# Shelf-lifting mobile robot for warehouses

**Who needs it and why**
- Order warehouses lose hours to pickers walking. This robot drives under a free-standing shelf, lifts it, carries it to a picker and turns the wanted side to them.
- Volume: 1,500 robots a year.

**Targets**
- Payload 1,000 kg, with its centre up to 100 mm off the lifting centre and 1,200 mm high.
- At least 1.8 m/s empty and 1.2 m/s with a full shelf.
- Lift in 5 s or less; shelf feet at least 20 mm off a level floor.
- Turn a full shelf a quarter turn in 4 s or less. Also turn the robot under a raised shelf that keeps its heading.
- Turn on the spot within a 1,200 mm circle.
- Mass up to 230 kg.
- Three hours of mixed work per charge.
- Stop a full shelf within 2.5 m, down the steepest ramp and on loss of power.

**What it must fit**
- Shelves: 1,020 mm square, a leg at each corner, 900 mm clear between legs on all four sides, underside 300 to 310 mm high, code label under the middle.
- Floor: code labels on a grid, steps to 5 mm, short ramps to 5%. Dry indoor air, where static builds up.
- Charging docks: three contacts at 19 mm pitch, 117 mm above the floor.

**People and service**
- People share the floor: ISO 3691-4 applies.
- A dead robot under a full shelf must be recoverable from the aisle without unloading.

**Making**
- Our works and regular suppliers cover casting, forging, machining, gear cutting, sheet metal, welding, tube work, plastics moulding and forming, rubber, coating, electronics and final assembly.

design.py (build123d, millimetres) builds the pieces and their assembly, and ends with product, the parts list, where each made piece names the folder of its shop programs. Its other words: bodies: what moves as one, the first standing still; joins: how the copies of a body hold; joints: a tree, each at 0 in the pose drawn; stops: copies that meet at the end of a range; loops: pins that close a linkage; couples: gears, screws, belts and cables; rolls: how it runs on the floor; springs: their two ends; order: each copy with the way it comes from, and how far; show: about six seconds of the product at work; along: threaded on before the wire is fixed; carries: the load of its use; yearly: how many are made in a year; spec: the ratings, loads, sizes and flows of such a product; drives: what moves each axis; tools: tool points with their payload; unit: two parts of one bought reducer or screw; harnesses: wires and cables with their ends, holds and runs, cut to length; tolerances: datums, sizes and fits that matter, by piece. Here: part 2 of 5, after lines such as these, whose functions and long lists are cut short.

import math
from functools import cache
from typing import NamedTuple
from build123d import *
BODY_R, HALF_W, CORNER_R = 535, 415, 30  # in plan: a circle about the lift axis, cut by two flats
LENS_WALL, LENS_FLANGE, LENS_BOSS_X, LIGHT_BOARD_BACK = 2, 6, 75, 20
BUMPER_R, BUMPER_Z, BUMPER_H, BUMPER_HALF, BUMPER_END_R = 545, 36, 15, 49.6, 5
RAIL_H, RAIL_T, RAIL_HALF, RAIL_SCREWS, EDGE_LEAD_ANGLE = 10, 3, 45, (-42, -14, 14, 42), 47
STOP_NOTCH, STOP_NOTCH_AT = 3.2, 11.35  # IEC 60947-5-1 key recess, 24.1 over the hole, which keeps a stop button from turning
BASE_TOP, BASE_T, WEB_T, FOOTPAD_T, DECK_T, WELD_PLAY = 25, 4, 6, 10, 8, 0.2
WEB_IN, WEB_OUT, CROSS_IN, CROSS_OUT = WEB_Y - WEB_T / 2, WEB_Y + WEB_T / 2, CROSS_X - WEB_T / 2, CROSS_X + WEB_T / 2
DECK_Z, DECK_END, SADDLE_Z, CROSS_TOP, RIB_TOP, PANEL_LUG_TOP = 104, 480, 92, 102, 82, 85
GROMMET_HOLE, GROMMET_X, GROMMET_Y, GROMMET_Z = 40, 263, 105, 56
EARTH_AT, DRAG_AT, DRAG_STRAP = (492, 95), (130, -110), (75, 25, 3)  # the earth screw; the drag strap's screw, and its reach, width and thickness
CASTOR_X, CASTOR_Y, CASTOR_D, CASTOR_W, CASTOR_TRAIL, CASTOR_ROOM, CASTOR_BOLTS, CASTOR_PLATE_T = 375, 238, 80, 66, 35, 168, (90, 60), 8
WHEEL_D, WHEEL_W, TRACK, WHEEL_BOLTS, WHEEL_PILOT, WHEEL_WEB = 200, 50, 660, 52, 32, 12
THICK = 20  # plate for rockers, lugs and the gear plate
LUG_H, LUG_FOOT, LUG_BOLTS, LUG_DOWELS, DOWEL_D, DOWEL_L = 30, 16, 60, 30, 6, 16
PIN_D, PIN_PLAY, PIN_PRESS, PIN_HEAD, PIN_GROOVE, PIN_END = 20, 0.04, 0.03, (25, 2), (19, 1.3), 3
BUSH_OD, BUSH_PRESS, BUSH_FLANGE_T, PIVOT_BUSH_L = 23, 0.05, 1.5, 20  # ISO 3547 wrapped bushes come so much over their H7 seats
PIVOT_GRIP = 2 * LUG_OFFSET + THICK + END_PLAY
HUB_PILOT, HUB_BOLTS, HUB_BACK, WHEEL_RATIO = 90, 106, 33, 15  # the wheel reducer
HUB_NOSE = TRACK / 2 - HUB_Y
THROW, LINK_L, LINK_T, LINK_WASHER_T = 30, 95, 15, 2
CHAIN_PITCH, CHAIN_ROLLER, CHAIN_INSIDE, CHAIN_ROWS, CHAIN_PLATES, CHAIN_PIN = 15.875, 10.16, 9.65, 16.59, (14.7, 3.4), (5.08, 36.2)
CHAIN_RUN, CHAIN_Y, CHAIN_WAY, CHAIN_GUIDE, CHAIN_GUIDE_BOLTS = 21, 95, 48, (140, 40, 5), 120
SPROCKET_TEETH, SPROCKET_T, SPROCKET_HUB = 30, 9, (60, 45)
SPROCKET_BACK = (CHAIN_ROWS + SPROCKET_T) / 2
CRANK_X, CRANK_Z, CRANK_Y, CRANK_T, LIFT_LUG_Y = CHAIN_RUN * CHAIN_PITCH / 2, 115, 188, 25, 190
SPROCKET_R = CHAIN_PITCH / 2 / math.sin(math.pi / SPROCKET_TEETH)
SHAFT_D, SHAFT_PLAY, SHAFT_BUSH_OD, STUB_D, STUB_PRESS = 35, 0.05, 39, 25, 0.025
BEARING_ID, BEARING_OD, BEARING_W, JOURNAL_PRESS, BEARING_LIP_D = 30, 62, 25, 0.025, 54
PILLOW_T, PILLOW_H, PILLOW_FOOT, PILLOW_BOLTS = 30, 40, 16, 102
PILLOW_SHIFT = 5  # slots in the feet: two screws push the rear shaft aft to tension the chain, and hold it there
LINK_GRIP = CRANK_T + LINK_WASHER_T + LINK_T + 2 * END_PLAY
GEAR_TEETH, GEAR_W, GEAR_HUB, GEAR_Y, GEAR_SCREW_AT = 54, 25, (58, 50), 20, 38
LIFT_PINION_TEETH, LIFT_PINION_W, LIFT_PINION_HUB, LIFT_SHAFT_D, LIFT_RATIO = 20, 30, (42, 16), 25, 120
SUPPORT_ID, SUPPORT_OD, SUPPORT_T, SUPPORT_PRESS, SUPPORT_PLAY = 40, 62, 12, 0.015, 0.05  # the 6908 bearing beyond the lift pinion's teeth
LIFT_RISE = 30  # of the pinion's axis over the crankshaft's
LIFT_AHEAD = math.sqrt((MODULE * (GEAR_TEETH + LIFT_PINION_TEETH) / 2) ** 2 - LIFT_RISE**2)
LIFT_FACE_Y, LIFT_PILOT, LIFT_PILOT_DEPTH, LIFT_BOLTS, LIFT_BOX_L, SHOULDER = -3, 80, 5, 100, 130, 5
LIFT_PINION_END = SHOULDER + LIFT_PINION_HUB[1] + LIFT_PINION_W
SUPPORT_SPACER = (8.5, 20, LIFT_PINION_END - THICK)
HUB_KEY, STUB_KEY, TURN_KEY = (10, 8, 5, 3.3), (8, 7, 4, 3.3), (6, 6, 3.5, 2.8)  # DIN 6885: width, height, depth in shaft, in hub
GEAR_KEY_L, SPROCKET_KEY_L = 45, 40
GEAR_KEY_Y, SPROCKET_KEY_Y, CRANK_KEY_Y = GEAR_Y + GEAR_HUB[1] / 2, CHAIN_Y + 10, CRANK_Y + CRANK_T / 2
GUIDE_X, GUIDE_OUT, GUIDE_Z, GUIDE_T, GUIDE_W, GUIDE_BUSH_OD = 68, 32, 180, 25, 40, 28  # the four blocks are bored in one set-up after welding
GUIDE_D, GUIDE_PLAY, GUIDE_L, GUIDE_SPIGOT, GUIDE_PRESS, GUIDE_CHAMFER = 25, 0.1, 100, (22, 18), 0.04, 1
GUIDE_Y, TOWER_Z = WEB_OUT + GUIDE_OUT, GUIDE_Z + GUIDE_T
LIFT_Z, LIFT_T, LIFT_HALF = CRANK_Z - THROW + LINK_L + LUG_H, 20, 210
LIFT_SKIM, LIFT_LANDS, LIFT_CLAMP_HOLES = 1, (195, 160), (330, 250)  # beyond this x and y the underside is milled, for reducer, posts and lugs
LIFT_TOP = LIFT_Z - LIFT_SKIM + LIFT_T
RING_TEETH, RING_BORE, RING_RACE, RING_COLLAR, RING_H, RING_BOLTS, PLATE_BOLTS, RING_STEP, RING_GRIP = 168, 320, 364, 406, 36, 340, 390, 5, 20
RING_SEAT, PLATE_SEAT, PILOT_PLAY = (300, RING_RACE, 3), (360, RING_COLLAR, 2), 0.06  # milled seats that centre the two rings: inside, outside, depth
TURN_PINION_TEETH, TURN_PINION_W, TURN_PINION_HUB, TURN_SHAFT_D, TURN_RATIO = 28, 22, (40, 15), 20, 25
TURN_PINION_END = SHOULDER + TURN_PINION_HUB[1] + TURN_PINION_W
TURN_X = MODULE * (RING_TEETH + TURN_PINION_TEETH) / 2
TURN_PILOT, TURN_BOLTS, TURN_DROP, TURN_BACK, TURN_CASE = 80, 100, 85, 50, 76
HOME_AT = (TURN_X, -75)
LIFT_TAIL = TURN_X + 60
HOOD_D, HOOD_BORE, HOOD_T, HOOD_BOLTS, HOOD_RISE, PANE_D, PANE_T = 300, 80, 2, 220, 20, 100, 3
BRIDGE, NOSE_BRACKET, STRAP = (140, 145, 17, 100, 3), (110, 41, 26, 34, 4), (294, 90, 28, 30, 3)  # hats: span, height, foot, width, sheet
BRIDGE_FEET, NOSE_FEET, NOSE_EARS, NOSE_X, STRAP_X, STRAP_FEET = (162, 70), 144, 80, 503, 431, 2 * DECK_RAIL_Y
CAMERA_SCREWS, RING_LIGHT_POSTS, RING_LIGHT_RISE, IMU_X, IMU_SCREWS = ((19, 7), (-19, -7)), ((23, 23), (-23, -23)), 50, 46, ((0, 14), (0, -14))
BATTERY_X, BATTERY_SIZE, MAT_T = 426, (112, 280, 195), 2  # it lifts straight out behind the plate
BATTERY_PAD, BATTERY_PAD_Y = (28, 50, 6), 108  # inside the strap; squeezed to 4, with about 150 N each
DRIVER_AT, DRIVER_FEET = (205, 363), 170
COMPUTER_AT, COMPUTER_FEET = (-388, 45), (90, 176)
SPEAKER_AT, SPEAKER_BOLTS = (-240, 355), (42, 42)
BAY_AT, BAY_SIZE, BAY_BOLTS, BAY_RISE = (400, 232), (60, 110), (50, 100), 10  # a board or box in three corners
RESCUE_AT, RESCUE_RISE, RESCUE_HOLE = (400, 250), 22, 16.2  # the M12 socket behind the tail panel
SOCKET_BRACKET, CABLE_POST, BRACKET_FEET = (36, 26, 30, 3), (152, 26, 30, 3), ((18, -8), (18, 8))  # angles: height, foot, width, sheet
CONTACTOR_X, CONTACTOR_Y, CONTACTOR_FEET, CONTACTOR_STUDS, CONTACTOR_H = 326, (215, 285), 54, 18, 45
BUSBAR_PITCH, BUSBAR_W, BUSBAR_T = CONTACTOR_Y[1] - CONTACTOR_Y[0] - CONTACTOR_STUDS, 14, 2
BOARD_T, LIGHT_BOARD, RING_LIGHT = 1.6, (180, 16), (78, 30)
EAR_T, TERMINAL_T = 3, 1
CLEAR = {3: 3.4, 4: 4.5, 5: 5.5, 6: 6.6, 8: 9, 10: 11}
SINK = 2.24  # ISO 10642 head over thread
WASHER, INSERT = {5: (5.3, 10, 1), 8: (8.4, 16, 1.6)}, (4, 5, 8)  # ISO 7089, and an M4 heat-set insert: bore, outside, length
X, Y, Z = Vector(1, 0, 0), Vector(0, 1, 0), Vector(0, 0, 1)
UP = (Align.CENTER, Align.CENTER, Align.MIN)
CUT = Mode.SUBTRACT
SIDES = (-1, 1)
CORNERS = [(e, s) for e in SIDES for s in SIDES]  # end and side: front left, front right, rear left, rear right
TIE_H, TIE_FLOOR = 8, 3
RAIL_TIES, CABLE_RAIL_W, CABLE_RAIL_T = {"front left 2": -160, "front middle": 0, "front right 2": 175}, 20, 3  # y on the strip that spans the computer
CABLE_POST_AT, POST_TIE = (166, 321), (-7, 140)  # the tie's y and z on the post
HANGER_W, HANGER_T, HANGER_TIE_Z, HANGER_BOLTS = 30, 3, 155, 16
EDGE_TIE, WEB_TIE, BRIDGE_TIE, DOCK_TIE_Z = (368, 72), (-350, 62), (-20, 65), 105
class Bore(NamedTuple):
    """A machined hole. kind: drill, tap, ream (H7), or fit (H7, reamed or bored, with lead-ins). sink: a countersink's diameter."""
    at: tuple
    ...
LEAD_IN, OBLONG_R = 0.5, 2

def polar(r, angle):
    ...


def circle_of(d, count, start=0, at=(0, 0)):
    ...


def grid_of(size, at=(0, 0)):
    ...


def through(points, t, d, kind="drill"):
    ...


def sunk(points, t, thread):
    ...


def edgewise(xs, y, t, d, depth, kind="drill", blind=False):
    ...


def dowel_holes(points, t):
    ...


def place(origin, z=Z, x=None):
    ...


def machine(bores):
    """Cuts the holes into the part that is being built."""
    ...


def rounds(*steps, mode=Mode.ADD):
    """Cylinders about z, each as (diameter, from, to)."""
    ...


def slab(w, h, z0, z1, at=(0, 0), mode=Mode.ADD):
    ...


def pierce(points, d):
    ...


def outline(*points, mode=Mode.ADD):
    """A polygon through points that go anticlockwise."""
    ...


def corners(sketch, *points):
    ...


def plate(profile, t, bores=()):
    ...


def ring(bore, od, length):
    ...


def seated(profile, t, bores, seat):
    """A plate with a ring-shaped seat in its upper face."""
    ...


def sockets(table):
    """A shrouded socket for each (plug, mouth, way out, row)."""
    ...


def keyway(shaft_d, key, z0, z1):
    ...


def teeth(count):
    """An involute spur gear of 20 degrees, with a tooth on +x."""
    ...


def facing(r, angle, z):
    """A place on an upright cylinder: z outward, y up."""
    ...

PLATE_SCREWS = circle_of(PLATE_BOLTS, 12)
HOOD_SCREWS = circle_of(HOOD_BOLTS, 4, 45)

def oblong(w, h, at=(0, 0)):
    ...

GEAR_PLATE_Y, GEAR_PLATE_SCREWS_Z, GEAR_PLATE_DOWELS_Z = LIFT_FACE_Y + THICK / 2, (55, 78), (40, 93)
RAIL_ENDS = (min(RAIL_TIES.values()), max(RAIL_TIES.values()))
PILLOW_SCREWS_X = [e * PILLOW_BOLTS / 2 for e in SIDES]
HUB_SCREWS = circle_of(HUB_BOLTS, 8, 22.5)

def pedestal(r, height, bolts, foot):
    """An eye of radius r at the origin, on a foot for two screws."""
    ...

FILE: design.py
LUG_BORES = through([(0, 0)], THICK, PIN_D, "fit") + edgewise((-LUG_BOLTS / 2, LUG_BOLTS / 2), LUG_FOOT - LUG_H, THICK, CLEAR[8], LUG_FOOT)
LUG_BORES += [Bore((e * LUG_DOWELS / 2, -LUG_H, THICK / 2), DOWEL_D, DOWEL_L / 2 + 2, "ream", (0, 1, 0), blind=True) for e in SIDES]


def lug_profile():
    return pedestal(20, LUG_H, LUG_BOLTS, LUG_FOOT)


def make_lug():
    return plate(lug_profile(), THICK, LUG_BORES)


def headed_pin(grip):
    """Pressed in up to its head; a ground journal follows, then a DIN 471 groove."""
    with BuildPart() as part:
        rounds((PIN_HEAD[0], -PIN_HEAD[1], 0), (PIN_D + PIN_PRESS, 0, THICK), (PIN_D - PIN_PLAY, THICK, grip))
        rounds((PIN_GROOVE[0], grip, grip + PIN_GROOVE[1]), (PIN_D - PIN_PLAY, grip + PIN_GROOVE[1], grip + PIN_END))
        chamfer(part.edges().sort_by(Axis.Z)[-1], LEAD_IN)
    return part.part


def make_pivot_pin():
    return headed_pin(PIVOT_GRIP)


def make_link_pin():
    return headed_pin(LINK_GRIP)


# Lift and turntable drive

SHAFT_STEPS = [(STUB_D + STUB_PRESS, CRANK_Y + CRANK_T), (BEARING_ID + JOURNAL_PRESS, CRANK_Y), (SHAFT_D - SHAFT_PLAY, WEB_OUT)]  # diameter, half length
SHAFT_KEYS = [(GEAR_KEY_Y, GEAR_KEY_L, SHAFT_D, HUB_KEY), (SPROCKET_KEY_Y, SPROCKET_KEY_L, SHAFT_D, HUB_KEY), *[(s * CRANK_KEY_Y, CRANK_T + STUB_KEY[0], STUB_D, STUB_KEY) for s in SIDES]]


def key_seat(at, shaft_d, key):
    return place((shaft_d / 2 - key[2], 0, at), X, Z)


def make_crankshaft():
    with BuildPart() as part:
        for d, half in reversed(SHAFT_STEPS):
            rounds((d, -half, half))
            ends = part.edges().sort_by(Axis.Z)
            chamfer([ends[0], ends[-1]], LEAD_IN)
        for at, length, d, key in SHAFT_KEYS:
            with BuildSketch(key_seat(at, d, key)):
                SlotOverall(length, key[0])
            extrude(amount=key[1], mode=CUT)
    return part.part


CRANK_R = 26
CRANK_BORES = through([(0, 0)], CRANK_T, STUB_D, "fit") + through([(-THROW, 0)], CRANK_T, PIN_D, "fit")
CRANK_THREAD = Bore((CRANK_R, 0, CRANK_T / 2), 8, 14.5, "tap", (-1, 0, 0))


def two_eyes(r0, r1, centre):
    """Two circles, at the origin and at centre, and the tangents between them."""
    way = math.degrees(math.atan2(centre[1], centre[0]))
    splay = math.degrees(math.acos((r0 - r1) / math.hypot(*centre)))
    far = lambda a: tuple(c + p for c, p in zip(centre, polar(r1, a)))
    Circle(r0)
    with Locations(centre):
        Circle(r1)
    outline(polar(r0, way - splay), far(way - splay), far(way + splay), polar(r0, way + splay))


def crank_profile():
    with BuildSketch() as s:
        two_eyes(CRANK_R, 19, (-THROW, 0))
    return s.sketch


def make_crank():
    with BuildPart() as part:
        extrude(crank_profile(), CRANK_T)
        machine([*CRANK_BORES, CRANK_THREAD])
        keyway(STUB_D, STUB_KEY, 0, CRANK_T)
    return part.part


LIFT_LINK_BORES = through([(0, 0), (LINK_L, 0)], LINK_T, BUSH_OD, "fit")


def lift_link_profile():
    with BuildSketch() as s:
        with Locations((0, 0), (LINK_L, 0)):
            Circle(19)
        Rectangle(LINK_L, 22, align=(Align.MIN, Align.CENTER))
        fillet([v for v in s.vertices() if abs(v.Y) > 1], 15)
    return s.sketch


def make_lift_link():
    return plate(lift_link_profile(), LINK_T, LIFT_LINK_BORES)


BEARING_BLOCK_BORES = [Bore((0, 0, PILLOW_T), BEARING_OD, BEARING_W + 0.1, "fit", blind=True)]


def bearing_block_profile():
    with BuildSketch() as s:
        add(pedestal(39, PILLOW_H, PILLOW_BOLTS, PILLOW_FOOT))
        Circle(BEARING_LIP_D / 2, mode=CUT)
    return s.sketch


def make_bearing_block():
    with BuildPart() as part:
        extrude(bearing_block_profile(), PILLOW_T)
        machine(BEARING_BLOCK_BORES)
        with BuildSketch(Plane.XZ.offset(PILLOW_H - PILLOW_FOOT)):
            with Locations(*[(x, PILLOW_T / 2) for x in PILLOW_SCREWS_X]):
                SlotCenterToCenter(PILLOW_SHIFT, CLEAR[8])
        extrude(amount=PILLOW_FOOT, mode=CUT)
    return part.part


def guide_block_profile():
    with BuildSketch() as s:
        Circle(GUIDE_W / 2)
        Rectangle(GUIDE_W, GUIDE_OUT, align=(Align.CENTER, Align.MAX))
    return s.sketch


def make_guide_block():
    return plate(guide_block_profile(), GUIDE_T, [Bore((0, 0, GUIDE_T), GUIDE_BUSH_OD, GUIDE_T, "ream", sink=GUIDE_BUSH_OD + 2 * LEAD_IN)])


def make_guide_post():
    with BuildPart() as part:
        rounds((GUIDE_D - GUIDE_PLAY, -GUIDE_L, 0), (GUIDE_SPIGOT[0] + GUIDE_PRESS, 0, GUIDE_SPIGOT[1]))
        ends = part.edges().sort_by(Axis.Z)
        chamfer([ends[0], ends[-1]], GUIDE_CHAMFER)
    return part.part


# The gear plate carries the lift reducer, rides on the front crankshaft and leans on the cross web. Its origin is the pinion's axis.
# Two dowels in its heel keep the pinion parallel to the gear
LIFT_SCREWS, SUPPORT_SCREWS = circle_of(LIFT_BOLTS, 4, 45), circle_of(LIFT_BOLTS, 4)[1:]
GEAR_PLATE_HEEL, GEAR_PLATE_R, GEAR_PLATE_LOW, PINION_HOLE = CRANK_X + LIFT_AHEAD - CROSS_IN, 63, -114, 58
GEAR_PLATE_BORES = [Bore((0, 0, THICK), LIFT_PILOT, LIFT_PILOT_DEPTH, "fit", blind=True)] + through([(LIFT_AHEAD, -LIFT_RISE)], THICK, SHAFT_BUSH_OD, "fit")
GEAR_PLATE_BORES += [Bore((x, y, 0), CLEAR[8], THICK, along=(0, 0, 1), sink=SINK * 8) for x, y in LIFT_SCREWS] + through(SUPPORT_SCREWS, THICK, 8, "tap")
GEAR_PLATE_BORES += [Bore((GEAR_PLATE_HEEL, z - CRANK_Z - LIFT_RISE, THICK / 2), 10, 17, "tap", (1, 0, 0), blind=True) for z in GEAR_PLATE_SCREWS_Z]
GEAR_PLATE_BORES += [Bore((GEAR_PLATE_HEEL, z - CRANK_Z - LIFT_RISE, THICK / 2), DOWEL_D, DOWEL_L - WEB_T + 2, "ream", (1, 0, 0), blind=True) for z in GEAR_PLATE_DOWELS_Z]


def gear_plate_profile():
    with BuildSketch() as s:
        two_eyes(GEAR_PLATE_R, 31, (LIFT_AHEAD, -LIFT_RISE))
        outline((GEAR_PLATE_HEEL, GEAR_PLATE_LOW), (-15, GEAR_PLATE_LOW), (60, -55), (GEAR_PLATE_HEEL, -30))
        fillet(corners(s, (-15, GEAR_PLATE_LOW)), 15)
        Circle(PINION_HOLE / 2, mode=CUT)
    return s.sketch


def make_gear_plate():
    return plate(gear_plate_profile(), THICK, GEAR_PLATE_BORES)


PINION_SUPPORT_BORES = through([(0, 0)], SUPPORT_T, SUPPORT_OD + SUPPORT_PLAY, "fit") + through(SUPPORT_SCREWS, SUPPORT_T, CLEAR[8])


def pinion_support_profile():
    """It centres itself on its bearing before its screws are tightened."""
    with BuildSketch() as s:
        Circle(SUPPORT_OD / 2 + 11)
        with PolarLocations(LIFT_BOLTS / 4, 3, 90, 270):
            SlotCenterToCenter(LIFT_BOLTS / 2, SUPPORT_SPACER[1] + 4)
        fillet([v for v in s.vertices() if math.hypot(v.X, v.Y) < LIFT_BOLTS / 2 and abs(v.Y) > 1], 8)
    return s.sketch


def make_pinion_support():
    return plate(pinion_support_profile(), SUPPORT_T, PINION_SUPPORT_BORES)


def make_support_spacer():
    return ring(*SUPPORT_SPACER)


LIFT_GEAR_BORES = [Bore((GEAR_HUB[0] / 2, 0, GEAR_SCREW_AT), 8, 9, "tap", (-1, 0, 0))]


def make_lift_gear():
    with BuildPart() as part:
        extrude(teeth(GEAR_TEETH), GEAR_W, dir=Z)
        rounds((GEAR_HUB[0], GEAR_W, GEAR_HUB[1]))
        machine(through([(0, 0)], GEAR_HUB[1], SHAFT_D, "fit") + LIFT_GEAR_BORES)
        keyway(SHAFT_D, HUB_KEY, 0, GEAR_HUB[1])
    return part.part


def pinion(count, width, hub, bore, key, journal=(0, 0)):
    length = hub[1] + width + journal[1]
    with BuildPart() as part:
        rounds((hub[0], 0, hub[1]))
        extrude(Pos(0, 0, hub[1]) * teeth(count), width, dir=Z)
        if journal[1]:
            rounds((journal[0], hub[1] + width, length))
        machine(through([(0, 0)], length, bore, "fit"))
        keyway(bore, key, 0, length)
    return part.part


LIFT_PINION_JOURNAL = (SUPPORT_ID + SUPPORT_PRESS, SUPPORT_T)


def make_lift_pinion():
    return pinion(LIFT_PINION_TEETH, LIFT_PINION_W, LIFT_PINION_HUB, LIFT_SHAFT_D, STUB_KEY, LIFT_PINION_JOURNAL)


def make_turn_pinion():
    return pinion(TURN_PINION_TEETH, TURN_PINION_W, TURN_PINION_HUB, TURN_SHAFT_D, TURN_KEY)


GUIDES = grid_of((2 * GUIDE_X, 2 * GUIDE_Y))
RING_SCREWS, TURN_SCREWS = circle_of(RING_BOLTS, 12, 15), circle_of(TURN_BOLTS, 4, 45)
LIFT_LUG_SCREWS, LIFT_DOWELS = ([p for e, s in CORNERS for p in grid_of((pitch, 0), (e * CRANK_X, s * (LIFT_LUG_Y + THICK / 2)))] for pitch in (LUG_BOLTS, LUG_DOWELS))
LIFT_FRAME_BORES = (through(RING_SCREWS + LIFT_LUG_SCREWS, LIFT_T, 8, "tap") + through(HOOD_SCREWS, LIFT_T, 4, "tap") + through([HOME_AT], LIFT_T, 12, "tap")
                    + sunk([(TURN_X + x, y) for x, y in TURN_SCREWS], LIFT_T, 6) + dowel_holes(LIFT_DOWELS, LIFT_T))
HANGER_SCREWS = grid_of((HANGER_BOLTS, 0), (0, LIFT_TOP - LIFT_T / 2))
LIFT_FRAME_BORES += [Bore((LIFT_TAIL, y, LIFT_T / 2), 4, 9, "tap", (-1, 0, 0), blind=True) for y, _ in HANGER_SCREWS]
LIFT_FRAME_FITS = through(GUIDES, LIFT_T, GUIDE_SPIGOT[0], "ream") + through([(TURN_X, 0)], LIFT_T, TURN_PILOT, "ream")
LIFT_FRAME_CLAMPS = through(grid_of(LIFT_CLAMP_HOLES), LIFT_T, CLEAR[6])


def lift_frame_profile():
    with BuildSketch() as opening:
        Circle(RING_BORE / 2 - 8)
        with PolarLocations(HOOD_BOLTS / 2 + 30, 4, 45):
            SlotCenterToCenter(60, 18, mode=CUT)  # ears for the camera hood
    with BuildSketch() as s:
        outline((-LIFT_HALF, -LIFT_HALF), (LIFT_HALF, -LIFT_HALF), (LIFT_HALF, -120), (LIFT_TAIL, -70), (LIFT_TAIL, 52), (LIFT_HALF, 70), (LIFT_HALF, LIFT_HALF), (-LIFT_HALF, LIFT_HALF))
        fillet(s.vertices(), 12)
        add(opening.sketch, mode=CUT)
    return s.sketch


def make_lift_frame():
    x, y = LIFT_LANDS
    with BuildPart() as part:
        add(seated(lift_frame_profile(), LIFT_T, LIFT_FRAME_BORES + LIFT_FRAME_FITS + LIFT_FRAME_CLAMPS, RING_SEAT))
        with BuildSketch():
            Rectangle(2 * BODY_R, 2 * HALF_W)
            outline((-BODY_R, -y), (x, -y), (x, y), (-BODY_R, y), mode=CUT)
        extrude(amount=LIFT_SKIM, mode=CUT)
    return part.part


# Brackets, busbar and bare boards

def hat(size, foot_holes, bores=()):
    """A strip bent to a hat along x, with inner radii of one thickness."""
    span, height, foot, width, t = size
    a = span / 2
    half = [(a - t, height - t), (a - t, 0), (a + foot, 0), (a + foot, t), (a, t), (a, height)]
    with BuildPart() as part:
        with BuildSketch(Plane.XZ) as s:
            outline(*half, *[(-x, z) for x, z in reversed(half)])
            fillet(corners(s, *[(e * x, z) for e in SIDES for x, z in (half[1], half[5])]), 2 * t)
            fillet(corners(s, *[(e * x, z) for e in SIDES for x, z in (half[0], half[4])]), t)
        extrude(amount=width / 2, both=True)
        ends = part.edges().filter_by(Axis.Z).group_by(Axis.X)
        fillet(ends[0] + ends[-1], OBLONG_R)
        machine([*through(foot_holes, t, CLEAR[4]), *bores])
    return part.part


CAMERA_BRIDGE_BORES = [Bore((x, y, BRIDGE[1]), 3, BRIDGE[4], "tap") for x, y in [(e * x, y) for e in SIDES for x, y in CAMERA_SCREWS + RING_LIGHT_POSTS] + [(IMU_X + x, y) for x, y in IMU_SCREWS]]
CAMERA_BRIDGE_BORES += [Bore((-BRIDGE[0] / 2, *BRIDGE_TIE), 4, BRIDGE[4], "tap", (1, 0, 0))]
NOSE_BRACKET_BORES = [Bore((x, y, NOSE_BRACKET[1]), 4, NOSE_BRACKET[4], "tap") for x, y in grid_of((NOSE_EARS, 0))]


def make_camera_bridge():
    return hat(BRIDGE, grid_of(BRIDGE_FEET), CAMERA_BRIDGE_BORES)


def make_nose_bracket():
    return hat(NOSE_BRACKET, grid_of((NOSE_FEET, 0)), NOSE_BRACKET_BORES)


def make_battery_strap():
    return hat(STRAP, grid_of((STRAP_FEET, 0)))


def angle_bracket(size, bores):
    """A strip with one bend: its upright's outer face lies on x = 0, and its foot points to +x."""
    height, foot, width, t = size
    with BuildPart() as part:
        with BuildSketch(Plane.XZ) as s:
            outline((0, 0), (foot, 0), (foot, t), (t, t), (t, height), (0, height))
            fillet(corners(s, (0, 0)), 2 * t)
            fillet(corners(s, (t, t)), t)
        extrude(amount=width / 2, both=True)
        fillet(part.edges().filter_by(Axis.Z).group_by(Axis.X)[-1] + part.edges().filter_by(Axis.X).group_by(Axis.Z)[-1], OBLONG_R)
        machine([*through(BRACKET_FEET, t, CLEAR[4]), *bores])
    return part.part


CABLE_POST_BORES = [Bore((0, *POST_TIE), 4, CABLE_POST[3], "tap", (1, 0, 0))]
SOCKET_BRACKET_BORES = [Bore((0, 0, RESCUE_RISE), RESCUE_HOLE, SOCKET_BRACKET[3], along=(1, 0, 0))]


def make_cable_post():
    return angle_bracket(CABLE_POST, CABLE_POST_BORES)


def make_socket_bracket():
    return angle_bracket(SOCKET_BRACKET, SOCKET_BRACKET_BORES)


CABLE_RAIL_BORES = through([(0, RAIL_TIES["front middle"])], CABLE_RAIL_T, 4, "tap")
CABLE_HANGER_BORES = through([(0, HANGER_TIE_Z)], HANGER_T, 4, "tap")


def cable_rail_profile():
    with BuildSketch() as s:
        add(oblong(CABLE_RAIL_W, RAIL_ENDS[1] - RAIL_ENDS[0] + CABLE_RAIL_W, (0, sum(RAIL_ENDS) / 2)))
        pierce([(0, y) for y in RAIL_ENDS], CLEAR[4])
    return s.sketch


def make_cable_rail():
    return plate(cable_rail_profile(), CABLE_RAIL_T, CABLE_RAIL_BORES)


def cable_hanger_profile():
    low = HANGER_TIE_Z - 8
    with BuildSketch() as s:
        add(oblong(HANGER_W, LIFT_TOP - low, (0, (LIFT_TOP + low) / 2)))
        pierce(HANGER_SCREWS, CLEAR[4])
    return s.sketch


def make_cable_hanger():
    return plate(cable_hanger_profile(), HANGER_T, CABLE_HANGER_BORES)


def make_battery_pad():
    return plate(oblong(*BATTERY_PAD[:2]), BATTERY_PAD[2])


def make_battery_mat():
    return plate(oblong(*BATTERY_SIZE[:2]), MAT_T)


def busbar_profile():
    with BuildSketch() as s:
        SlotCenterToCenter(BUSBAR_PITCH, BUSBAR_W)
        pierce(grid_of((BUSBAR_PITCH, 0)), CLEAR[5])
    return s.sketch


def make_busbar():
    return plate(busbar_profile(), BUSBAR_T)


BOARD_HOLE = 3.2
LIGHT_BOARD_HOLES = grid_of((2 * LENS_BOSS_X, 0))
PANEL_PINS = {
    "J1": ["+24V", "GND"],
    "J2": ["+24V_PC", "GND", "+24V_SAFE", "GND", "+24V_DRV", "GND", "SAFE_OK"],
    "J3": [net for k in range(1, 5) for net in ("+24V_AUX", f"LIGHT{k}")],
    "J4": ["CANH", "CANL", "CANH", "CANL", "+3V3", "SPEAKER"],
}


def make_light_board():
    return plate(oblong(*LIGHT_BOARD), BOARD_T, through(LIGHT_BOARD_HOLES, BOARD_T, BOARD_HOLE))


def make_panel_board():
    return plate(oblong(*BAY_SIZE), BOARD_T, through(grid_of(BAY_BOLTS), BOARD_T, BOARD_HOLE))


def make_distribution_board():
    return plate(oblong(*BAY_SIZE), BOARD_T, through(grid_of(BAY_BOLTS), BOARD_T, BOARD_HOLE))


def ring_light_profile():
    with BuildSketch() as s:
        Circle(RING_LIGHT[0] / 2)
        Circle(RING_LIGHT[1] / 2, mode=CUT)
    return s.sketch


def make_ring_light_board():
    return plate(ring_light_profile(), BOARD_T, through(RING_LIGHT_POSTS, BOARD_T, BOARD_HOLE))


# Bought drive units. A motor's or reducer's origin is its mounting face, and its shaft points to +z.

class Servo(NamedTuple):
    frame: float
    spigot: float
    bolts: float
    thread: int
    shaft: float
    shaft_l: float
    stator: float
    brake: float
    encoder: float
    key: tuple


SERVO_750, SERVO_400, SERVO_FLANGE = Servo(80, 70, 90, 6, 19, 35, 100, 35, 25, TURN_KEY), Servo(60, 50, 70, 5, 14, 30, 78, 32, 22, (5, 5, 3, 2.3)), 8
SUN_D, SUN_DEPTH = 16, 10
SERVO_PORTS = {"lead": ("lead", (0, 46, -25), Y, X)}
TURN_SERVO_PORTS = {"lead": ("lead", (-36, 10, -62), Z, X)}  # the leads leave toward the shaft


def servo_barrel(m, z0, z1):
    """A length of the square housing, fluted at its corners for the flange screws."""
    slab(m.frame, m.frame, z0, z1)
    with PolarLocations(m.bolts / 2, 4, 45):
        rounds((2 * m.thread + 2, z0, z1), mode=CUT)
        slab(20, 2 * m.thread + 2, z0, z1, (10, 0), CUT)


def servo_stator(m, ports):
    with BuildPart() as part:
        slab(m.frame, m.frame, -SERVO_FLANGE, 0)
        fillet(part.edges().filter_by(Axis.Z), 5)
        servo_barrel(m, -m.stator, -SERVO_FLANGE)
        rounds((m.spigot - 0.04, 0, 3))
        rounds((m.frame / 2 + 1, 10 - m.stator, -14), (m.shaft + 0.1, -m.stator, 3), mode=CUT)
        machine([Bore((x, y, 0), CLEAR[m.thread], SERVO_FLANGE) for x, y in circle_of(m.bolts, 4, 45)])
        glands(ports)
    return part.part


def glands(ports):
    for _, at, out, _ in ports:
        with Locations(place(at, out)):
            rounds((16, -12, 0))


def servo_rotor(m):
    with BuildPart() as part:
        rounds((m.shaft, -m.stator - m.brake - 8, m.shaft_l), (m.frame / 2, 10.2 - m.stator, -14.2))
        with BuildSketch(key_seat(m.shaft_l / 2 + 2, m.shaft, m.key)):
            SlotOverall(m.shaft_l - 10, m.key[0])
        extrude(amount=m.key[1])
    return part.part


def servo_encoder(m):
    front = -m.stator - m.brake
    with BuildPart() as part:
        rounds((m.frame - 6, front - m.encoder, front))
        fillet(part.edges().sort_by(Axis.Z)[0], 3)
        rounds((m.frame - 20, front - 12, front), mode=CUT)
    return part.part


def make_servo_stator():
    return servo_stator(SERVO_750, SERVO_PORTS.values())


def make_servo_rotor():
    return servo_rotor(SERVO_750)


def servo_brake(m):
    with BuildPart() as part:
        servo_barrel(m, -m.stator - m.brake, -m.stator)
        rounds((m.shaft + 1, -m.stator - m.brake, -m.stator), mode=CUT)
    return part.part


def make_servo_brake():
    return servo_brake(SERVO_750)


def make_servo_encoder():
    return servo_encoder(SERVO_750)


def make_turn_stator():
    return servo_stator(SERVO_400, TURN_SERVO_PORTS.values())


def make_turn_rotor():
    return servo_rotor(SERVO_400)


def make_turn_brake():
    return servo_brake(SERVO_400)


def make_turn_encoder():
    return servo_encoder(SERVO_400)


def motor_threads(m, seat):
    return [Bore(tuple((seat * Pos(x, y)).position), m.thread, 10, along=tuple(Plane(seat).z_dir), blind=True) for x, y in circle_of(m.bolts, 4, 45)]


def motor_seat(m, seat):
    """A reducer's recess for its motor's spigot, and the room of its input."""
    with Locations(seat):
        rounds((m.spigot, 0, 4), (m.shaft + 11.2, 4, m.shaft_l + 6), mode=CUT)


def reducer_input(m, sun):
    """The keyed hub of a reducer's first gear, in its motor's coordinates; sun: how far that gear reaches on."""
    with BuildPart() as part:
        rounds((m.shaft + 11, 4.2, m.shaft_l + 3), (SUN_D, m.shaft_l + 3, m.shaft_l + 3 + sun))
        rounds((m.shaft, 4, m.shaft_l), mode=CUT)
        keyway(m.shaft, m.key, 4, m.shaft_l)
    return part.part


def keyed_output(d, key, length, carrier, thread):
    """A reducer's planet carrier and shaft, with its key and the thread in its end."""
    with BuildPart() as part:
        rounds((60, -30, -6), (30, carrier, -30), (d + 10, -6, SHOULDER), (d - 0.02, SHOULDER, length))
        chamfer(part.edges().sort_by(Axis.Z)[-1], LEAD_IN)
        with BuildSketch(key_seat((SHOULDER + length) / 2, d, key)):
            SlotOverall(length - SHOULDER - 4, key[0])
        extrude(amount=key[1])
        machine([thread])
    return part.part


WHEEL_SEAT, LIFT_SEAT, TURN_SEAT = Pos(0, 0, -HUB_BACK), Pos(0, 0, -LIFT_BOX_L), place((0, -TURN_BACK, -TURN_DROP), Y, -X)
WHEEL_SCREWS = circle_of(WHEEL_BOLTS, 6)
WHEEL_REDUCER_THREADS = motor_threads(SERVO_750, WHEEL_SEAT) + [Bore((x, y, 0), 6, 12) for x, y in HUB_SCREWS]
WHEEL_FLANGE_THREADS = [Bore((x, y, HUB_NOSE), 8, 16, blind=True) for x, y in WHEEL_SCREWS]
LIFT_REDUCER_THREADS = motor_threads(SERVO_750, LIFT_SEAT) + [Bore((x, y, 0), 8, 18, blind=True) for x, y in LIFT_SCREWS]
TURN_REDUCER_THREADS = motor_threads(SERVO_400, TURN_SEAT) + [Bore((x, y, 0), 6, 10) for x, y in TURN_SCREWS]
LIFT_END_THREAD, TURN_END_THREAD = Bore((0, 0, LIFT_PINION_END - 1), 10, 22, blind=True), Bore((0, 0, TURN_PINION_END - 1), 6, 16, blind=True)

def make_wheel_reducer():
    with BuildPart() as part:
        slab(SERVO_750.frame, SERVO_750.frame, -HUB_BACK, -12)
        fillet(part.edges().filter_by(Axis.Z), 5)
        rounds((118, -12, 0), (HUB_PILOT - 0.04, 0, THICK), (HUB_PILOT - 2, THICK, HUB_NOSE - 2))
        chamfer(part.edges().sort_by(Axis.Z)[-1], 1)
        motor_seat(SERVO_750, WHEEL_SEAT)
        rounds((78, 7.8, 30.2), (70.1, 30.2, HUB_NOSE), mode=CUT)
        machine(WHEEL_REDUCER_THREADS)
    return part.part


def make_wheel_reducer_input():
    return reducer_input(SERVO_750, SUN_DEPTH + 2.8)


def make_wheel_flange():
    with BuildPart() as part:
        rounds((76, 8, 30), (70, 30, HUB_NOSE), (WHEEL_PILOT - 0.04, HUB_NOSE, HUB_NOSE + 5))
        chamfer(part.edges().sort_by(Axis.Z)[-1], LEAD_IN)
        rounds((SUN_D + 0.2, 8, 8 + SUN_DEPTH), mode=CUT)
        machine(WHEEL_FLANGE_THREADS)
    return part.part


def make_wheel_hub():
    with BuildPart() as part:
        rounds((WHEEL_D - 30, -WHEEL_W / 2, WHEEL_W / 2))
        rounds((WHEEL_D - 50, -WHEEL_W / 2, 0), (WHEEL_D - 50, WHEEL_WEB, WHEEL_W / 2), mode=CUT)
        machine(through([(0, 0)], WHEEL_WEB, WHEEL_PILOT, "fit") + through(WHEEL_SCREWS, WHEEL_WEB, CLEAR[8]) + through(circle_of(110, 6, 30), WHEEL_WEB, 24))
    return part.part


def make_tyre():
    with BuildPart() as part:
        rounds((WHEEL_D, -WHEEL_W / 2, WHEEL_W / 2))
        fillet(part.edges().filter_by(GeomType.CIRCLE), 5)
        rounds((WHEEL_D - 30, -WHEEL_W / 2, WHEEL_W / 2), mode=CUT)
    return part.part


def make_lift_reducer():
    with BuildPart() as part:
        slab(SERVO_750.frame + 6, SERVO_750.frame + 6, -LIFT_BOX_L, 24 - LIFT_BOX_L)
        fillet(part.edges().filter_by(Axis.Z), 10)
        rounds((115, 24 - LIFT_BOX_L, 0), (LIFT_PILOT - 0.04, 0, 4))
        motor_seat(SERVO_750, LIFT_SEAT)
        rounds((90, 41 - LIFT_BOX_L, -5.8), (LIFT_SHAFT_D + 10.1, -6, 4), mode=CUT)
        machine(LIFT_REDUCER_THREADS)
    return part.part


def make_lift_reducer_input():
    return reducer_input(SERVO_750, SUN_DEPTH + 3)


def make_lift_reducer_shaft():
    back = 41.2 - LIFT_BOX_L
    with BuildPart() as part:
        add(keyed_output(LIFT_SHAFT_D, STUB_KEY, LIFT_PINION_END - 1, back, LIFT_END_THREAD))
        rounds((SUN_D + 0.2, back, back + SUN_DEPTH), mode=CUT)
    return part.part


def make_turn_reducer():
    with BuildPart() as part:
        slab(88, 88, -10, 0)
        slab(TURN_CASE, TURN_CASE, -TURN_DROP - TURN_CASE / 2, -TURN_DROP + TURN_CASE / 2)
        fillet(part.edges().filter_by(Axis.Z), 6)
        rounds((74, -TURN_DROP, -10), (TURN_PILOT - 0.04, 0, 3))
        with Locations(TURN_SEAT):
            slab(SERVO_400.frame, SERVO_400.frame, 0, 14)
        motor_seat(SERVO_400, TURN_SEAT)
        rounds((62, -31, -5.8), (31, -TURN_DROP - 14, -31), (TURN_SHAFT_D + 10.1, -6, 3), mode=CUT)
        machine(TURN_REDUCER_THREADS)
    return part.part


def make_turn_reducer_input():
    return reducer_input(SERVO_400, 1.3)


def make_turn_reducer_shaft():
    return keyed_output(TURN_SHAFT_D, TURN_KEY, TURN_PINION_END - 1, -TURN_DROP - 12, TURN_END_THREAD)


RING_THREADS = [Bore((x, y, RING_H), 6, 14, blind=True) for x, y in PLATE_SCREWS]


def make_slewing_inner_ring():
    with BuildPart() as part:
        rounds((RING_RACE - PILOT_PLAY, 0, RING_H - RING_STEP), (RING_RACE + 6, 14, 22))
        rounds((RING_BORE, 0, RING_H), mode=CUT)
        with Locations(facing(RING_BORE / 2, 0, 10)):
            rounds((8, -3, 1), (4.5, -7, -3), (6.5, -10, -7))  # grease nipple
        machine(through(RING_SCREWS, RING_GRIP, CLEAR[8]) + [Bore((x, y, RING_H), 14, RING_H - RING_GRIP, blind=True) for x, y in RING_SCREWS])
    return part.part


def make_slewing_gear_ring():
    with BuildPart() as part:
        extrude(Pos(0, 0, RING_STEP) * teeth(RING_TEETH), TURN_PINION_W - 2, dir=Z)
        rounds((RING_COLLAR - PILOT_PLAY, RING_STEP, RING_H))
        rounds((RING_RACE + 0.1, 0, RING_H), (RING_RACE + 6.1, 13.97, 22.03), mode=CUT)
        machine(RING_THREADS)
    return part.part


def make_roller_bearing_inner():
    return ring(BEARING_ID, 40, BEARING_W)


def make_roller_bearing_outer():
    return ring(40.1, BEARING_OD, BEARING_W)


def make_ball_bearing_inner():
    with BuildPart() as part:
        rounds((47, 0, SUPPORT_T), (55, 3, SUPPORT_T - 3))
        rounds((SUPPORT_ID, 0, SUPPORT_T), mode=CUT)
    return part.part


def make_ball_bearing_outer():
    with BuildPart() as part:
        rounds((SUPPORT_OD, 0, SUPPORT_T))
        rounds((47.1, 0, SUPPORT_T), (55.1, 2.95, SUPPORT_T - 2.95), (57, 0, 1), (57, SUPPORT_T - 1, SUPPORT_T), mode=CUT)
    return part.part


SPROCKET_THREAD = Bore((SPROCKET_HUB[0] / 2, 0, 22), 8, 10, along=(-1, 0, 0))


def make_sprocket():
    seat, ends = 0.505 * CHAIN_ROLLER, (-SPROCKET_BACK, SPROCKET_HUB[1] - SPROCKET_BACK)
    with BuildPart() as part:
        with BuildSketch(*[Plane.XY.offset(s * CHAIN_ROWS / 2) for s in SIDES]):
            Circle(SPROCKET_R + 3.3)
            with PolarLocations(SPROCKET_R, SPROCKET_TEETH):
                outline(polar(seat, -115), (6, -8.4), (6, 8.4), polar(seat, 115), mode=CUT)
                Circle(seat, mode=CUT)
        extrude(amount=SPROCKET_T / 2, both=True)
        rounds((2 * SPROCKET_R - 17, -CHAIN_ROWS / 2, CHAIN_ROWS / 2), (SPROCKET_HUB[0], *ends))
        rounds((SHAFT_D, *ends), mode=CUT)
        with PolarLocations(46, 6, 30):
            rounds((30, *ends), mode=CUT)
        keyway(SHAFT_D, HUB_KEY, *ends)
        machine([SPROCKET_THREAD])
    return part.part


def make_chain():
    """Two rows of rollers between bands of side plates; the sprockets' axes lie at x = -CRANK_X and CRANK_X."""
    run = [(-CRANK_X + k * CHAIN_PITCH, SPROCKET_R) for k in range(CHAIN_RUN)]
    run += [(CRANK_X + x, y) for x, y in (polar(SPROCKET_R, 90 - 360 * k / SPROCKET_TEETH) for k in range(SPROCKET_TEETH // 2))]
    pins = run + [(-x, -y) for x, y in run]
    (high, thick), (inner, outer) = CHAIN_PLATES, ((CHAIN_ROWS + s * CHAIN_INSIDE) / 2 for s in SIDES)
    with BuildPart() as part:
        for z0, z1 in ((-outer - thick, -outer), (-inner, inner), (outer, outer + thick)):
            with BuildSketch(Plane.XY.offset(z0)):
                SlotCenterToCenter(2 * CRANK_X, 2 * SPROCKET_R + high)
                SlotCenterToCenter(2 * CRANK_X, 2 * SPROCKET_R - high, mode=CUT)
            extrude(amount=z1 - z0)
        with Locations(*pins):
            rounds((CHAIN_ROLLER, -outer, outer), (CHAIN_PIN[0], -CHAIN_PIN[1] / 2, CHAIN_PIN[1] / 2))
    return part.part


def make_castor_plate():
    with BuildPart() as part:
        slab(CASTOR_BOLTS[0] + 20, CASTOR_BOLTS[1] + 20, DECK_Z - CASTOR_PLATE_T, DECK_Z)
        fillet(part.edges().filter_by(Axis.Z), 8)
        rounds((72, 93, DECK_Z), (20, 88, 93), (40, 85, 88))
        machine([Bore((x, y, DECK_Z), CLEAR[8], CASTOR_PLATE_T) for x, y in grid_of(CASTOR_BOLTS)])
    return part.part


CASTOR_AXLE = place((CASTOR_TRAIL, 0, CASTOR_D / 2), Y, X)


def make_castor_fork():
    with BuildPart() as part:
        with BuildSketch(Plane.XZ):
            outline((CASTOR_TRAIL - 10, CASTOR_D / 2 - 9), (CASTOR_TRAIL + 13, CASTOR_D / 2), (34, 84), (-30, 84))
            with Locations((CASTOR_TRAIL, CASTOR_D / 2)):
                Circle(14)
                Circle(7.55, mode=CUT)
        extrude(amount=5.5, both=True)
        rounds((72, 82.5, 92.95))
        rounds((20.1, 88, 93), (40.1, 84.9, 88.05), mode=CUT)
    return part.part


def make_castor_wheels():
    half = CASTOR_W / 2
    with BuildPart() as part:
        rounds((CASTOR_D, -half, -5.7), (CASTOR_D, 5.7, half))
        fillet(part.edges().filter_by(GeomType.CIRCLE), 3)
        rounds((52, -half, 4 - half), (52, half - 4, half), mode=CUT)
        rounds((15, 1 - half, half - 1))
    return part.part


# Bought electrical units. Ports: plug, mouth, way out, row of pins.

DRIVER_W, DRIVER_H = 34, 80
DRIVER_PORTS = {name: (plug, (x, 0, DRIVER_H + 3), Z, Y) for name, plug, x in (
    ("wheel encoder", "Micro-Fit 2x5", -44), ("wheel motor", "MR60", -63), ("control", "Micro-Fit 2x10", -22), ("switches", "Micro-Fit 2x3", -2),
    ("second encoder", "Micro-Fit 2x6", 40), ("second motor", "MR60", 21), ("supply", "XT90", 65))}


def make_servo_driver():
    with BuildPart() as part:
        slab(150, DRIVER_W, 0, DRIVER_H)
        slab(DRIVER_FEET + 12, DRIVER_W, 0, EAR_T)
        with GridLocations(10, 0, 14, 1):
            slab(6, 10, 8, DRIVER_H, (0, -DRIVER_W / 2), CUT)  # cooling ribs
        machine(through(grid_of((DRIVER_FEET, 0)), EAR_T, CLEAR[4]))
        sockets(DRIVER_PORTS)
    return part.part


BATTERY_PORTS = {"load": ("SB50", (-32, -40, BATTERY_SIZE[2] + 9.5), -Y, X), "charge": ("SB50", (BATTERY_SIZE[0] / 2 + 9.5, 75, 162), -Y, Z),
                 "aux": ("Mini-Fit 2x4", (-36, BATTERY_SIZE[1] / 2 + 2, 135), Y, X)}


def make_battery():
    length, width, height = BATTERY_SIZE
    with BuildPart() as part:
        slab(length, width, 0, height)
        fillet(part.edges().filter_by(Axis.Z), 8)
        fillet(part.edges().group_by(Axis.Z)[-1], 3)
        with GridLocations(0, 84, 1, 2):
            slab(22, 74, height - 18, height, (2, 0), CUT)  # grips
        sockets(BATTERY_PORTS)
    return part.part


COMPUTER_H = 83
AERIALS = [(-45, -65), (-45, 65)]
COMPUTER_PORTS = {"supply": ("Micro-Fit 2x2", (5, 62, COMPUTER_H + 3), Z, X), "network": ("RJ45", (-30, -82, 60), -Y, X),
                  **{f"usb {k + 1}": ("USB-A", (5 - 24 * k, -82, GROMMET_Z - BASE_TOP), -Y, X) for k in range(3)}}


def make_computer():
    with BuildPart() as part:
        slab(124, 160, 0, COMPUTER_H)
        fillet(part.edges().filter_by(Axis.Z), 4)
        slab(110, COMPUTER_FEET[1] + 12, 0, EAR_T)
        with GridLocations(9, 0, 10, 1):
            slab(5, 100, COMPUTER_H - 12, COMPUTER_H, (-12, 0), CUT)  # cooling ribs
        with Locations(*AERIALS):
            rounds((6.35, COMPUTER_H, COMPUTER_H + 8))  # SMA sockets
        machine(through(grid_of(COMPUTER_FEET), EAR_T, CLEAR[4]))
        sockets(COMPUTER_PORTS)
    return part.part


def make_antenna():
    with BuildPart() as part:
        Cone(5.5, 3.5, 100, align=UP)
        fillet(part.edges().sort_by(Axis.Z)[-1], 2.5)
        rounds((6.35, 0, 9), mode=CUT)
    return part.part


def bay_box(height, ports, ribs=0):
    with BuildPart() as part:
        slab(BAY_SIZE[0], BAY_SIZE[1] - 22, 0, height)
        slab(*BAY_SIZE, 0, EAR_T)
        if ribs:
            with GridLocations(0, 8, 1, ribs):
                slab(BAY_SIZE[0], 4.5, height - 7, height, mode=CUT)
        machine(through(grid_of(BAY_BOLTS), EAR_T, CLEAR[3]))
        sockets(ports)
    return part.part


SAFETY_PORTS = {"scanner": ("Micro-Fit 2x5", (-18, 46, 16), Y, X), "lift": ("Micro-Fit 2x2", (12, 46, 16), Y, X), "inputs": ("Micro-Fit 2x8", (32, 0, 16), X, Y),
                "right": ("Micro-Fit 2x9", (8, 12, 33), Z, X), "left": ("Micro-Fit 2x10", (8, -8, 33), Z, X)}
CONVERTER_PORTS = {"power": ("Mini-Fit 2x2", (-10, 46, 13), Y, X)}


def make_safety_controller():
    return bay_box(30, SAFETY_PORTS)


def make_converter():
    return bay_box(30, CONVERTER_PORTS, ribs=10)


CONTACTOR_PORTS = {"coil": ("Micro-Fit 2x2", (-25, 0, 22), -X, Y)}  # coil and mirror contact


def make_contactor():
    with BuildPart() as part:
        rounds((40, 0, CONTACTOR_H))
        fillet(part.edges().sort_by(Axis.Z)[-1], 2)
        with BuildSketch():
            SlotCenterToCenter(CONTACTOR_FEET, 12, rotation=90)
            pierce(grid_of((0, CONTACTOR_FEET)), CLEAR[4])
        extrude(amount=EAR_T)
        with Locations(*grid_of((0, CONTACTOR_STUDS))):
            rounds((5, CONTACTOR_H, CONTACTOR_H + 9))
        sockets(CONTACTOR_PORTS)
    return part.part


def nose_foot():
    slab(24, NOSE_EARS + 12, 0, EAR_T)
    machine(through(grid_of((0, NOSE_EARS)), EAR_T, CLEAR[4]))


SCANNER_PORTS = {"system": ("M12 12", (-14, 32, 43), Y, X), "network": ("M12 4", (-14, 32, 19), Y, X)}
CHARGE_PORTS = {"power": ("lead", (0, -20, 82), Z, Y), "dock": ("Micro-Fit 2x1", (-3, 36, 62), Y, X), "earth": ("lead", (6, 34, 18), Y, X)}
CONTACT_PITCH, EARTH_LEAD = 19, 3


def make_scanner_body():
    with BuildPart() as part:
        slab(60, 60, 0, 56, (-5, 0))
        fillet(part.edges().filter_by(Axis.Z), 8)
        nose_foot()
        sockets(SCANNER_PORTS)
    return part.part


def make_scanner_hood():
    with BuildPart() as part:
        with Locations((-5, 0, 56)):
            Cone(26, 29, 26, align=UP)
        fillet(part.edges().sort_by(Axis.Z)[-1], 3)
    return part.part


def make_charge_port():
    with BuildPart() as part:
        slab(38, 68, 0, 82, (6, 0))
        fillet(part.edges().filter_by(Axis.X).group_by(Axis.Z)[-1], 5)
        slab(20, 58, 26, 76, (18, 0), CUT)
        slab(2 * EARTH_LEAD, 10, 26, 76, (8, 0))
        nose_foot()
        sockets(CHARGE_PORTS)
    return part.part


def make_charge_contact():
    with BuildPart() as part:
        slab(10, 10, 34, 68, (13, 0))
        fillet(part.edges().filter_by(Axis.Y).group_by(Axis.X)[-1], 4)
    return part.part


CAMERA_PORTS = {"usb": ("USB-C", (0, -15.5, 14), -Y, X), "light": ("lead", (0, 14.5, 10), Y, X)}
IMU_PORTS = {"usb": ("USB-C", (0, -25, 8), -Y, X)}


def make_camera():
    with BuildPart() as part:
        slab(46, 29, 0, EAR_T)
        slab(29, 29, 0, 30)
        rounds((22, 30, 36), (27, 36, 56))
        rounds((21, 54, 56), mode=CUT)
        machine(through([(e * x, y) for e in SIDES for x, y in CAMERA_SCREWS], EAR_T, CLEAR[3]))
        sockets(CAMERA_PORTS)
    return part.part


def make_inertial_unit():
    with BuildPart() as part:
        slab(22, 48, 0, 13)
        fillet(part.edges().filter_by(Axis.Z), 2)
        machine(through(IMU_SCREWS, 13, CLEAR[3]))
        sockets(IMU_PORTS)
    return part.part


SPEAKER_PORTS = {"plug": ("JST XH 2", (0, 0, 35), Z, X)}


def make_speaker():
    with BuildPart() as part:
        slab(52, 52, 0, EAR_T)
        fillet(part.edges().filter_by(Axis.Z), 5)
        Cone(25, 14, 18, align=UP)
        rounds((40, 18, 30))
        Cone(22, 8, 10, align=UP, mode=CUT)
        machine(through(grid_of(SPEAKER_BOLTS), EAR_T, CLEAR[3]))
        sockets(SPEAKER_PORTS)
    return part.part


SWITCH_L, SAFETY_SWITCH_L, SWITCH_GAP = 55, 70, 2
SWITCH_PORTS = {"lead": ("lead", (0, 0, -SWITCH_L), -Z, X), "safety lead": ("lead", (0, 0, -SAFETY_SWITCH_L), -Z, X)}


def proximity_switch(length):
    with BuildPart() as part:
        rounds((12, -length, -2), (10.5, -2, 0))
    return part.part


def make_inductive_switch():
    return proximity_switch(SWITCH_L)


def make_safety_switch():
    return proximity_switch(SAFETY_SWITCH_L)


RESCUE_THREAD, RESCUE_FACE, RESCUE_TAIL = 16, 10, 9
RESCUE_PORTS = {"wires": ("lead", (0, 0, -RESCUE_TAIL), -Z, X)}


def make_rescue_socket():  # IEC 61076-2-101 M12, A-coded
    with BuildPart() as part:
        rounds((RESCUE_THREAD, -RESCUE_TAIL, RESCUE_FACE), (20, -3, 0))
        chamfer(part.edges().sort_by(Axis.Z)[-1], 0.4)
        rounds((12, 1, RESCUE_FACE), mode=CUT)
        with PolarLocations(2.5, 4, 45):
            rounds((1, 1, RESCUE_FACE - 3))
    return part.part


def make_drag_strap():
    """It hangs from its screw at the origin and trails on the floor."""
    (reach, width, t), drop = DRAG_STRAP, BASE_TOP - BASE_T
    with BuildPart() as part:
        with BuildSketch(Plane.XZ):
            outline((-12, 0), (-12, -t), (12, -t), (reach - 15, -drop), (reach, -drop), (reach, t - drop), (reach - 15, t - drop), (12, 0))
        extrude(amount=width / 2, both=True)
        machine([Bore((0, 0, 0), CLEAR[5], t)])
    return part.part


EDGE_SLEEVE = 10
EDGE_PORTS = {"plug": ("M8 3", (*polar(BODY_R - EDGE_SLEEVE, EDGE_LEAD_ANGLE), BUMPER_Z), Vector(polar(-1, EDGE_LEAD_ANGLE)), Z)}


def make_contact_edge():
    with BuildPart() as part:
        with BuildSketch(Plane.XZ.rotated((0, 0, -BUMPER_HALF))) as s:
            with Locations((BODY_R + 0.1, BUMPER_Z)):
                Rectangle(BUMPER_R - BODY_R - 0.1, BUMPER_H, align=(Align.MIN, Align.CENTER))
            fillet(s.vertices().group_by(Axis.X)[-1], 6)
        revolve(axis=Axis.Z, revolution_arc=2 * BUMPER_HALF)
        ends = part.faces().sort_by(Axis.Y)
        fillet([e for face in (ends[0], ends[-1]) for e in face.edges() if math.hypot(e.center().X, e.center().Y) > BODY_R + 1], BUMPER_END_R)
        with BuildSketch(Plane.XZ.rotated((0, 0, -RAIL_HALF - 0.5))):
            with Locations((BODY_R, BUMPER_Z)):
                Rectangle(2 * RAIL_T, RAIL_H + 0.2)
        revolve(axis=Axis.Z, revolution_arc=2 * RAIL_HALF + 1, mode=CUT)
        with Locations(facing(BODY_R, EDGE_LEAD_ANGLE, BUMPER_Z)):
            rounds((8, -EDGE_SLEEVE, RAIL_T + 1))  # its M8 socket reaches through the skirt
    return part.part


STOP_TRAVEL, BUTTON_TRAVEL = 4, 2
STOP_PORTS = {"plug": ("JST XH 4", (0, 0, -36), -Z, Y)}
BUTTON_PORTS = {"plug": ("JST XH 2", (0, 0, -32), -Z, Y)}


def make_stop_button_body():
    with BuildPart() as part:
        rounds((29.5, 0, 11))
        fillet(part.edges().sort_by(Axis.Z)[-1], 1.2)
        rounds((22, -13, 0), (20, -34, -13))
        with Locations((0, STOP_NOTCH_AT)):
            rounds((STOP_NOTCH - 0.2, -2.5, 0))  # its key
        rounds((18.2, 0, 11), mode=CUT)
        sockets(STOP_PORTS)
    return part.part


def make_stop_button_head():
    with BuildPart() as part:
        rounds((40, 18, 32))
        fillet(part.edges().sort_by(Axis.Z)[-1], 8)
        fillet(part.edges().sort_by(Axis.Z)[0], 1.5)
        rounds((18, STOP_TRAVEL, 18))
    return part.part


def make_push_button_body():
    with BuildPart() as part:
        rounds((22, 0, 2))
        chamfer(part.edges().sort_by(Axis.Z)[-1], 0.8)
        rounds((19, -16, 0), (17, -30, -16))
        rounds((14.7, -1 - BUTTON_TRAVEL, 2), mode=CUT)
        sockets(BUTTON_PORTS)
    return part.part


def make_push_button_cap():
    with BuildPart() as part:
        rounds((14.5, -1, 3.5))
        fillet(part.edges().sort_by(Axis.Z)[-1], 0.5)
    return part.part


# Standard parts

CAP_HEAD = {3: 5.5, 4: 7, 5: 8.5, 6: 10, 8: 13, 10: 16}
HEX_KEY = {3: 2.5, 4: 3, 5: 4, 6: 5, 8: 6, 10: 8}
SPANNER = {5: 8, 8: 13, 10: 16}


def hexagon(af):
    with BuildSketch() as s:
        RegularPolygon(af / 2, 6, major_radius=False)
    return s.sketch


@cache
def make_screw(name):
    """ISO4762 cap, ISO7380 button, ISO10642 countersunk, ISO4017 hexagon or ISO4026 set screw, named as "ISO4762 M8x20"."""
    norm, size = name.split(" M")
    d, length = map(int, size.split("x"))
    top = {"ISO4762": d, "ISO7380": 0.55 * d, "ISO4017": 0.64 * d}.get(norm, 0)
    with BuildPart() as part:
        rounds((d, -length, 0))
        chamfer(part.edges().sort_by(Axis.Z)[0], min(0.6, 0.12 * d))
        if norm == "ISO4762":
            rounds((CAP_HEAD[d], 0, top))
            chamfer(part.edges().sort_by(Axis.Z)[-1], 0.1 * d)
        if norm == "ISO7380":
            rounds((min(1.9 * d, 10.5), 0, top))
            fillet(part.edges().sort_by(Axis.Z)[-1], 0.45 * d)
        if norm == "ISO10642":
            Cone(d / 2, SINK * d / 2, (SINK - 1) * d / 2, align=(Align.CENTER, Align.CENTER, Align.MAX))
        if norm == "ISO4017":
            extrude(hexagon(SPANNER[d]), top)
        else:
            extrude(Pos(0, 0, top) * hexagon(HEX_KEY[d] if norm == "ISO4762" else 0.6 * d), -0.5 * d, mode=CUT)
    return part.part


def make_tapping_screw():
    with BuildPart() as part:
        rounds((2.9, -9.5, 0), (5.6, 0, 2.2))
        fillet(part.edges().sort_by(Axis.Z)[-1], 1.2)
        with PolarLocations(0, 2, 0, 180):
            slab(3, 0.7, 0.8, 2.2, mode=CUT)
    return part.part


def make_nut(d, af, height):
    with BuildPart() as part:
        extrude(hexagon(af), height)
        rounds((d, 0, height), mode=CUT)
    return part.part


def make_spring_nut():
    with BuildPart() as part:
        extrude(hexagon(SPANNER[10]), 8.4)
        with Locations((0, 0, 8.4)):
            Cone(7.5, 6.4, 3, align=UP)
        rounds((10, 0, 11.4), mode=CUT)
    return part.part


def make_dowel():
    with BuildPart() as part:
        rounds((DOWEL_D, 0, DOWEL_L))
        chamfer(part.edges().filter_by(GeomType.CIRCLE), 0.6)
    return part.part


# The rubber feet that bear the cover
BUFFER_D = 20  # diameter at the product
BUFFER_D2 = 16.8  # diameter at the free end
BUFFER_H = 10  # height of the foot, without the stud
BUFFER_STUD = 6  # stud thread: M
BUFFER_L = 15  # stud length
BUFFER_PLATE = 1.5  # plate thickness


def make_buffer_stud():
    with BuildPart() as stud:
        with Locations((0, 0, BUFFER_L / 2)):
            Cylinder(BUFFER_STUD / 2, BUFFER_L)
        chamfer(stud.edges().group_by(Axis.Z)[-1], BUFFER_STUD * 0.1)
        with Locations((0, 0, -BUFFER_PLATE / 2)):
            Cylinder(BUFFER_D / 2 - 1, BUFFER_PLATE)
    return stud.part


def make_buffer():
    with BuildPart() as foot:
        with Locations((0, 0, -BUFFER_H / 2)):
            Cone(BUFFER_D2 / 2, BUFFER_D / 2, BUFFER_H)
        fillet(foot.edges().group_by(Axis.Z)[0], 0.06 * BUFFER_D)
        with Locations((0, 0, -BUFFER_PLATE / 2)):
            Cylinder(BUFFER_D / 2 - 1, BUFFER_PLATE, mode=Mode.SUBTRACT)  # rubber reaches round the plate's edge
    return foot.part


def make_cover_insert():
    bore, outside, length = INSERT
    with BuildPart() as part:
        rounds((outside, -length, 0))
        rounds((bore, -length, 0), mode=CUT)
    return part.part


def make_standoff(d, length):
    with BuildPart() as part:
        extrude(hexagon(CAP_HEAD[d]), length)
        rounds((d, -2 * d, 0))
        rounds((d, length - 2 * d - 1, length), mode=CUT)
    return part.part


def make_key(key, length, form=SlotOverall):
    with BuildPart() as part:
        with BuildSketch():
            form(length, key[0])
        extrude(amount=key[1])
        chamfer(part.edges().group_by(Axis.Z)[0] + part.edges().group_by(Axis.Z)[-1], 0.3)
    return part.part


def make_pivot_bush():
    with BuildPart() as part:
        rounds((BUSH_OD + BUSH_PRESS, -PIVOT_BUSH_L, 0), (30, 0, BUSH_FLANGE_T))
        rounds((PIN_D, -PIVOT_BUSH_L, BUSH_FLANGE_T), mode=CUT)
    return part.part


def make_circlip():
    with BuildPart() as part:
        with BuildSketch():
            with Locations((0, 0.5)):
                Circle(11.6)
            with Locations((0, -11)):
                RectangleRounded(11.6, 5, 1)
                Rectangle(3.6, 8, mode=CUT)
            Circle(PIN_GROOVE[0] / 2, mode=CUT)
            pierce([(-3.8, -11.3), (3.8, -11.3)], 2)
        extrude(amount=1.2)
    return part.part


def make_grommet():
    with BuildPart() as part:
        rounds((GROMMET_HOLE, -WEB_T / 2, WEB_T / 2), (GROMMET_HOLE + 4, -WEB_T / 2 - 2, -WEB_T / 2), (GROMMET_HOLE + 4, WEB_T / 2, WEB_T / 2 + 2))
        rounds((GROMMET_HOLE - 6, -WEB_T, WEB_T), mode=CUT)
    return part.part


def make_tie_mount():
    """A saddle with its screw sunk in the middle. The cable lies along x on top, and the tie passes through above the screw's head."""
    with BuildPart() as part:
        slab(11, 16, 0, TIE_H)
        slab(5.5, 16, TIE_H - 2.7, TIE_H - 1.3, mode=CUT)
        rounds((CLEAR[4], 0, TIE_FLOOR), (8, TIE_FLOOR, TIE_H), mode=CUT)
    return part.part


# Where the copies stand

def upright(x, y, z, t):
    """For a plate that stands along the robot, centred on y; its profile is in x and z."""
    return place((x, y + t / 2, z), -Y, X)


def outward(x, y, z, side):
    """On that side of the robot, with z outward and y up."""
    return place((x, side * y, z), Y * side, X * -side)
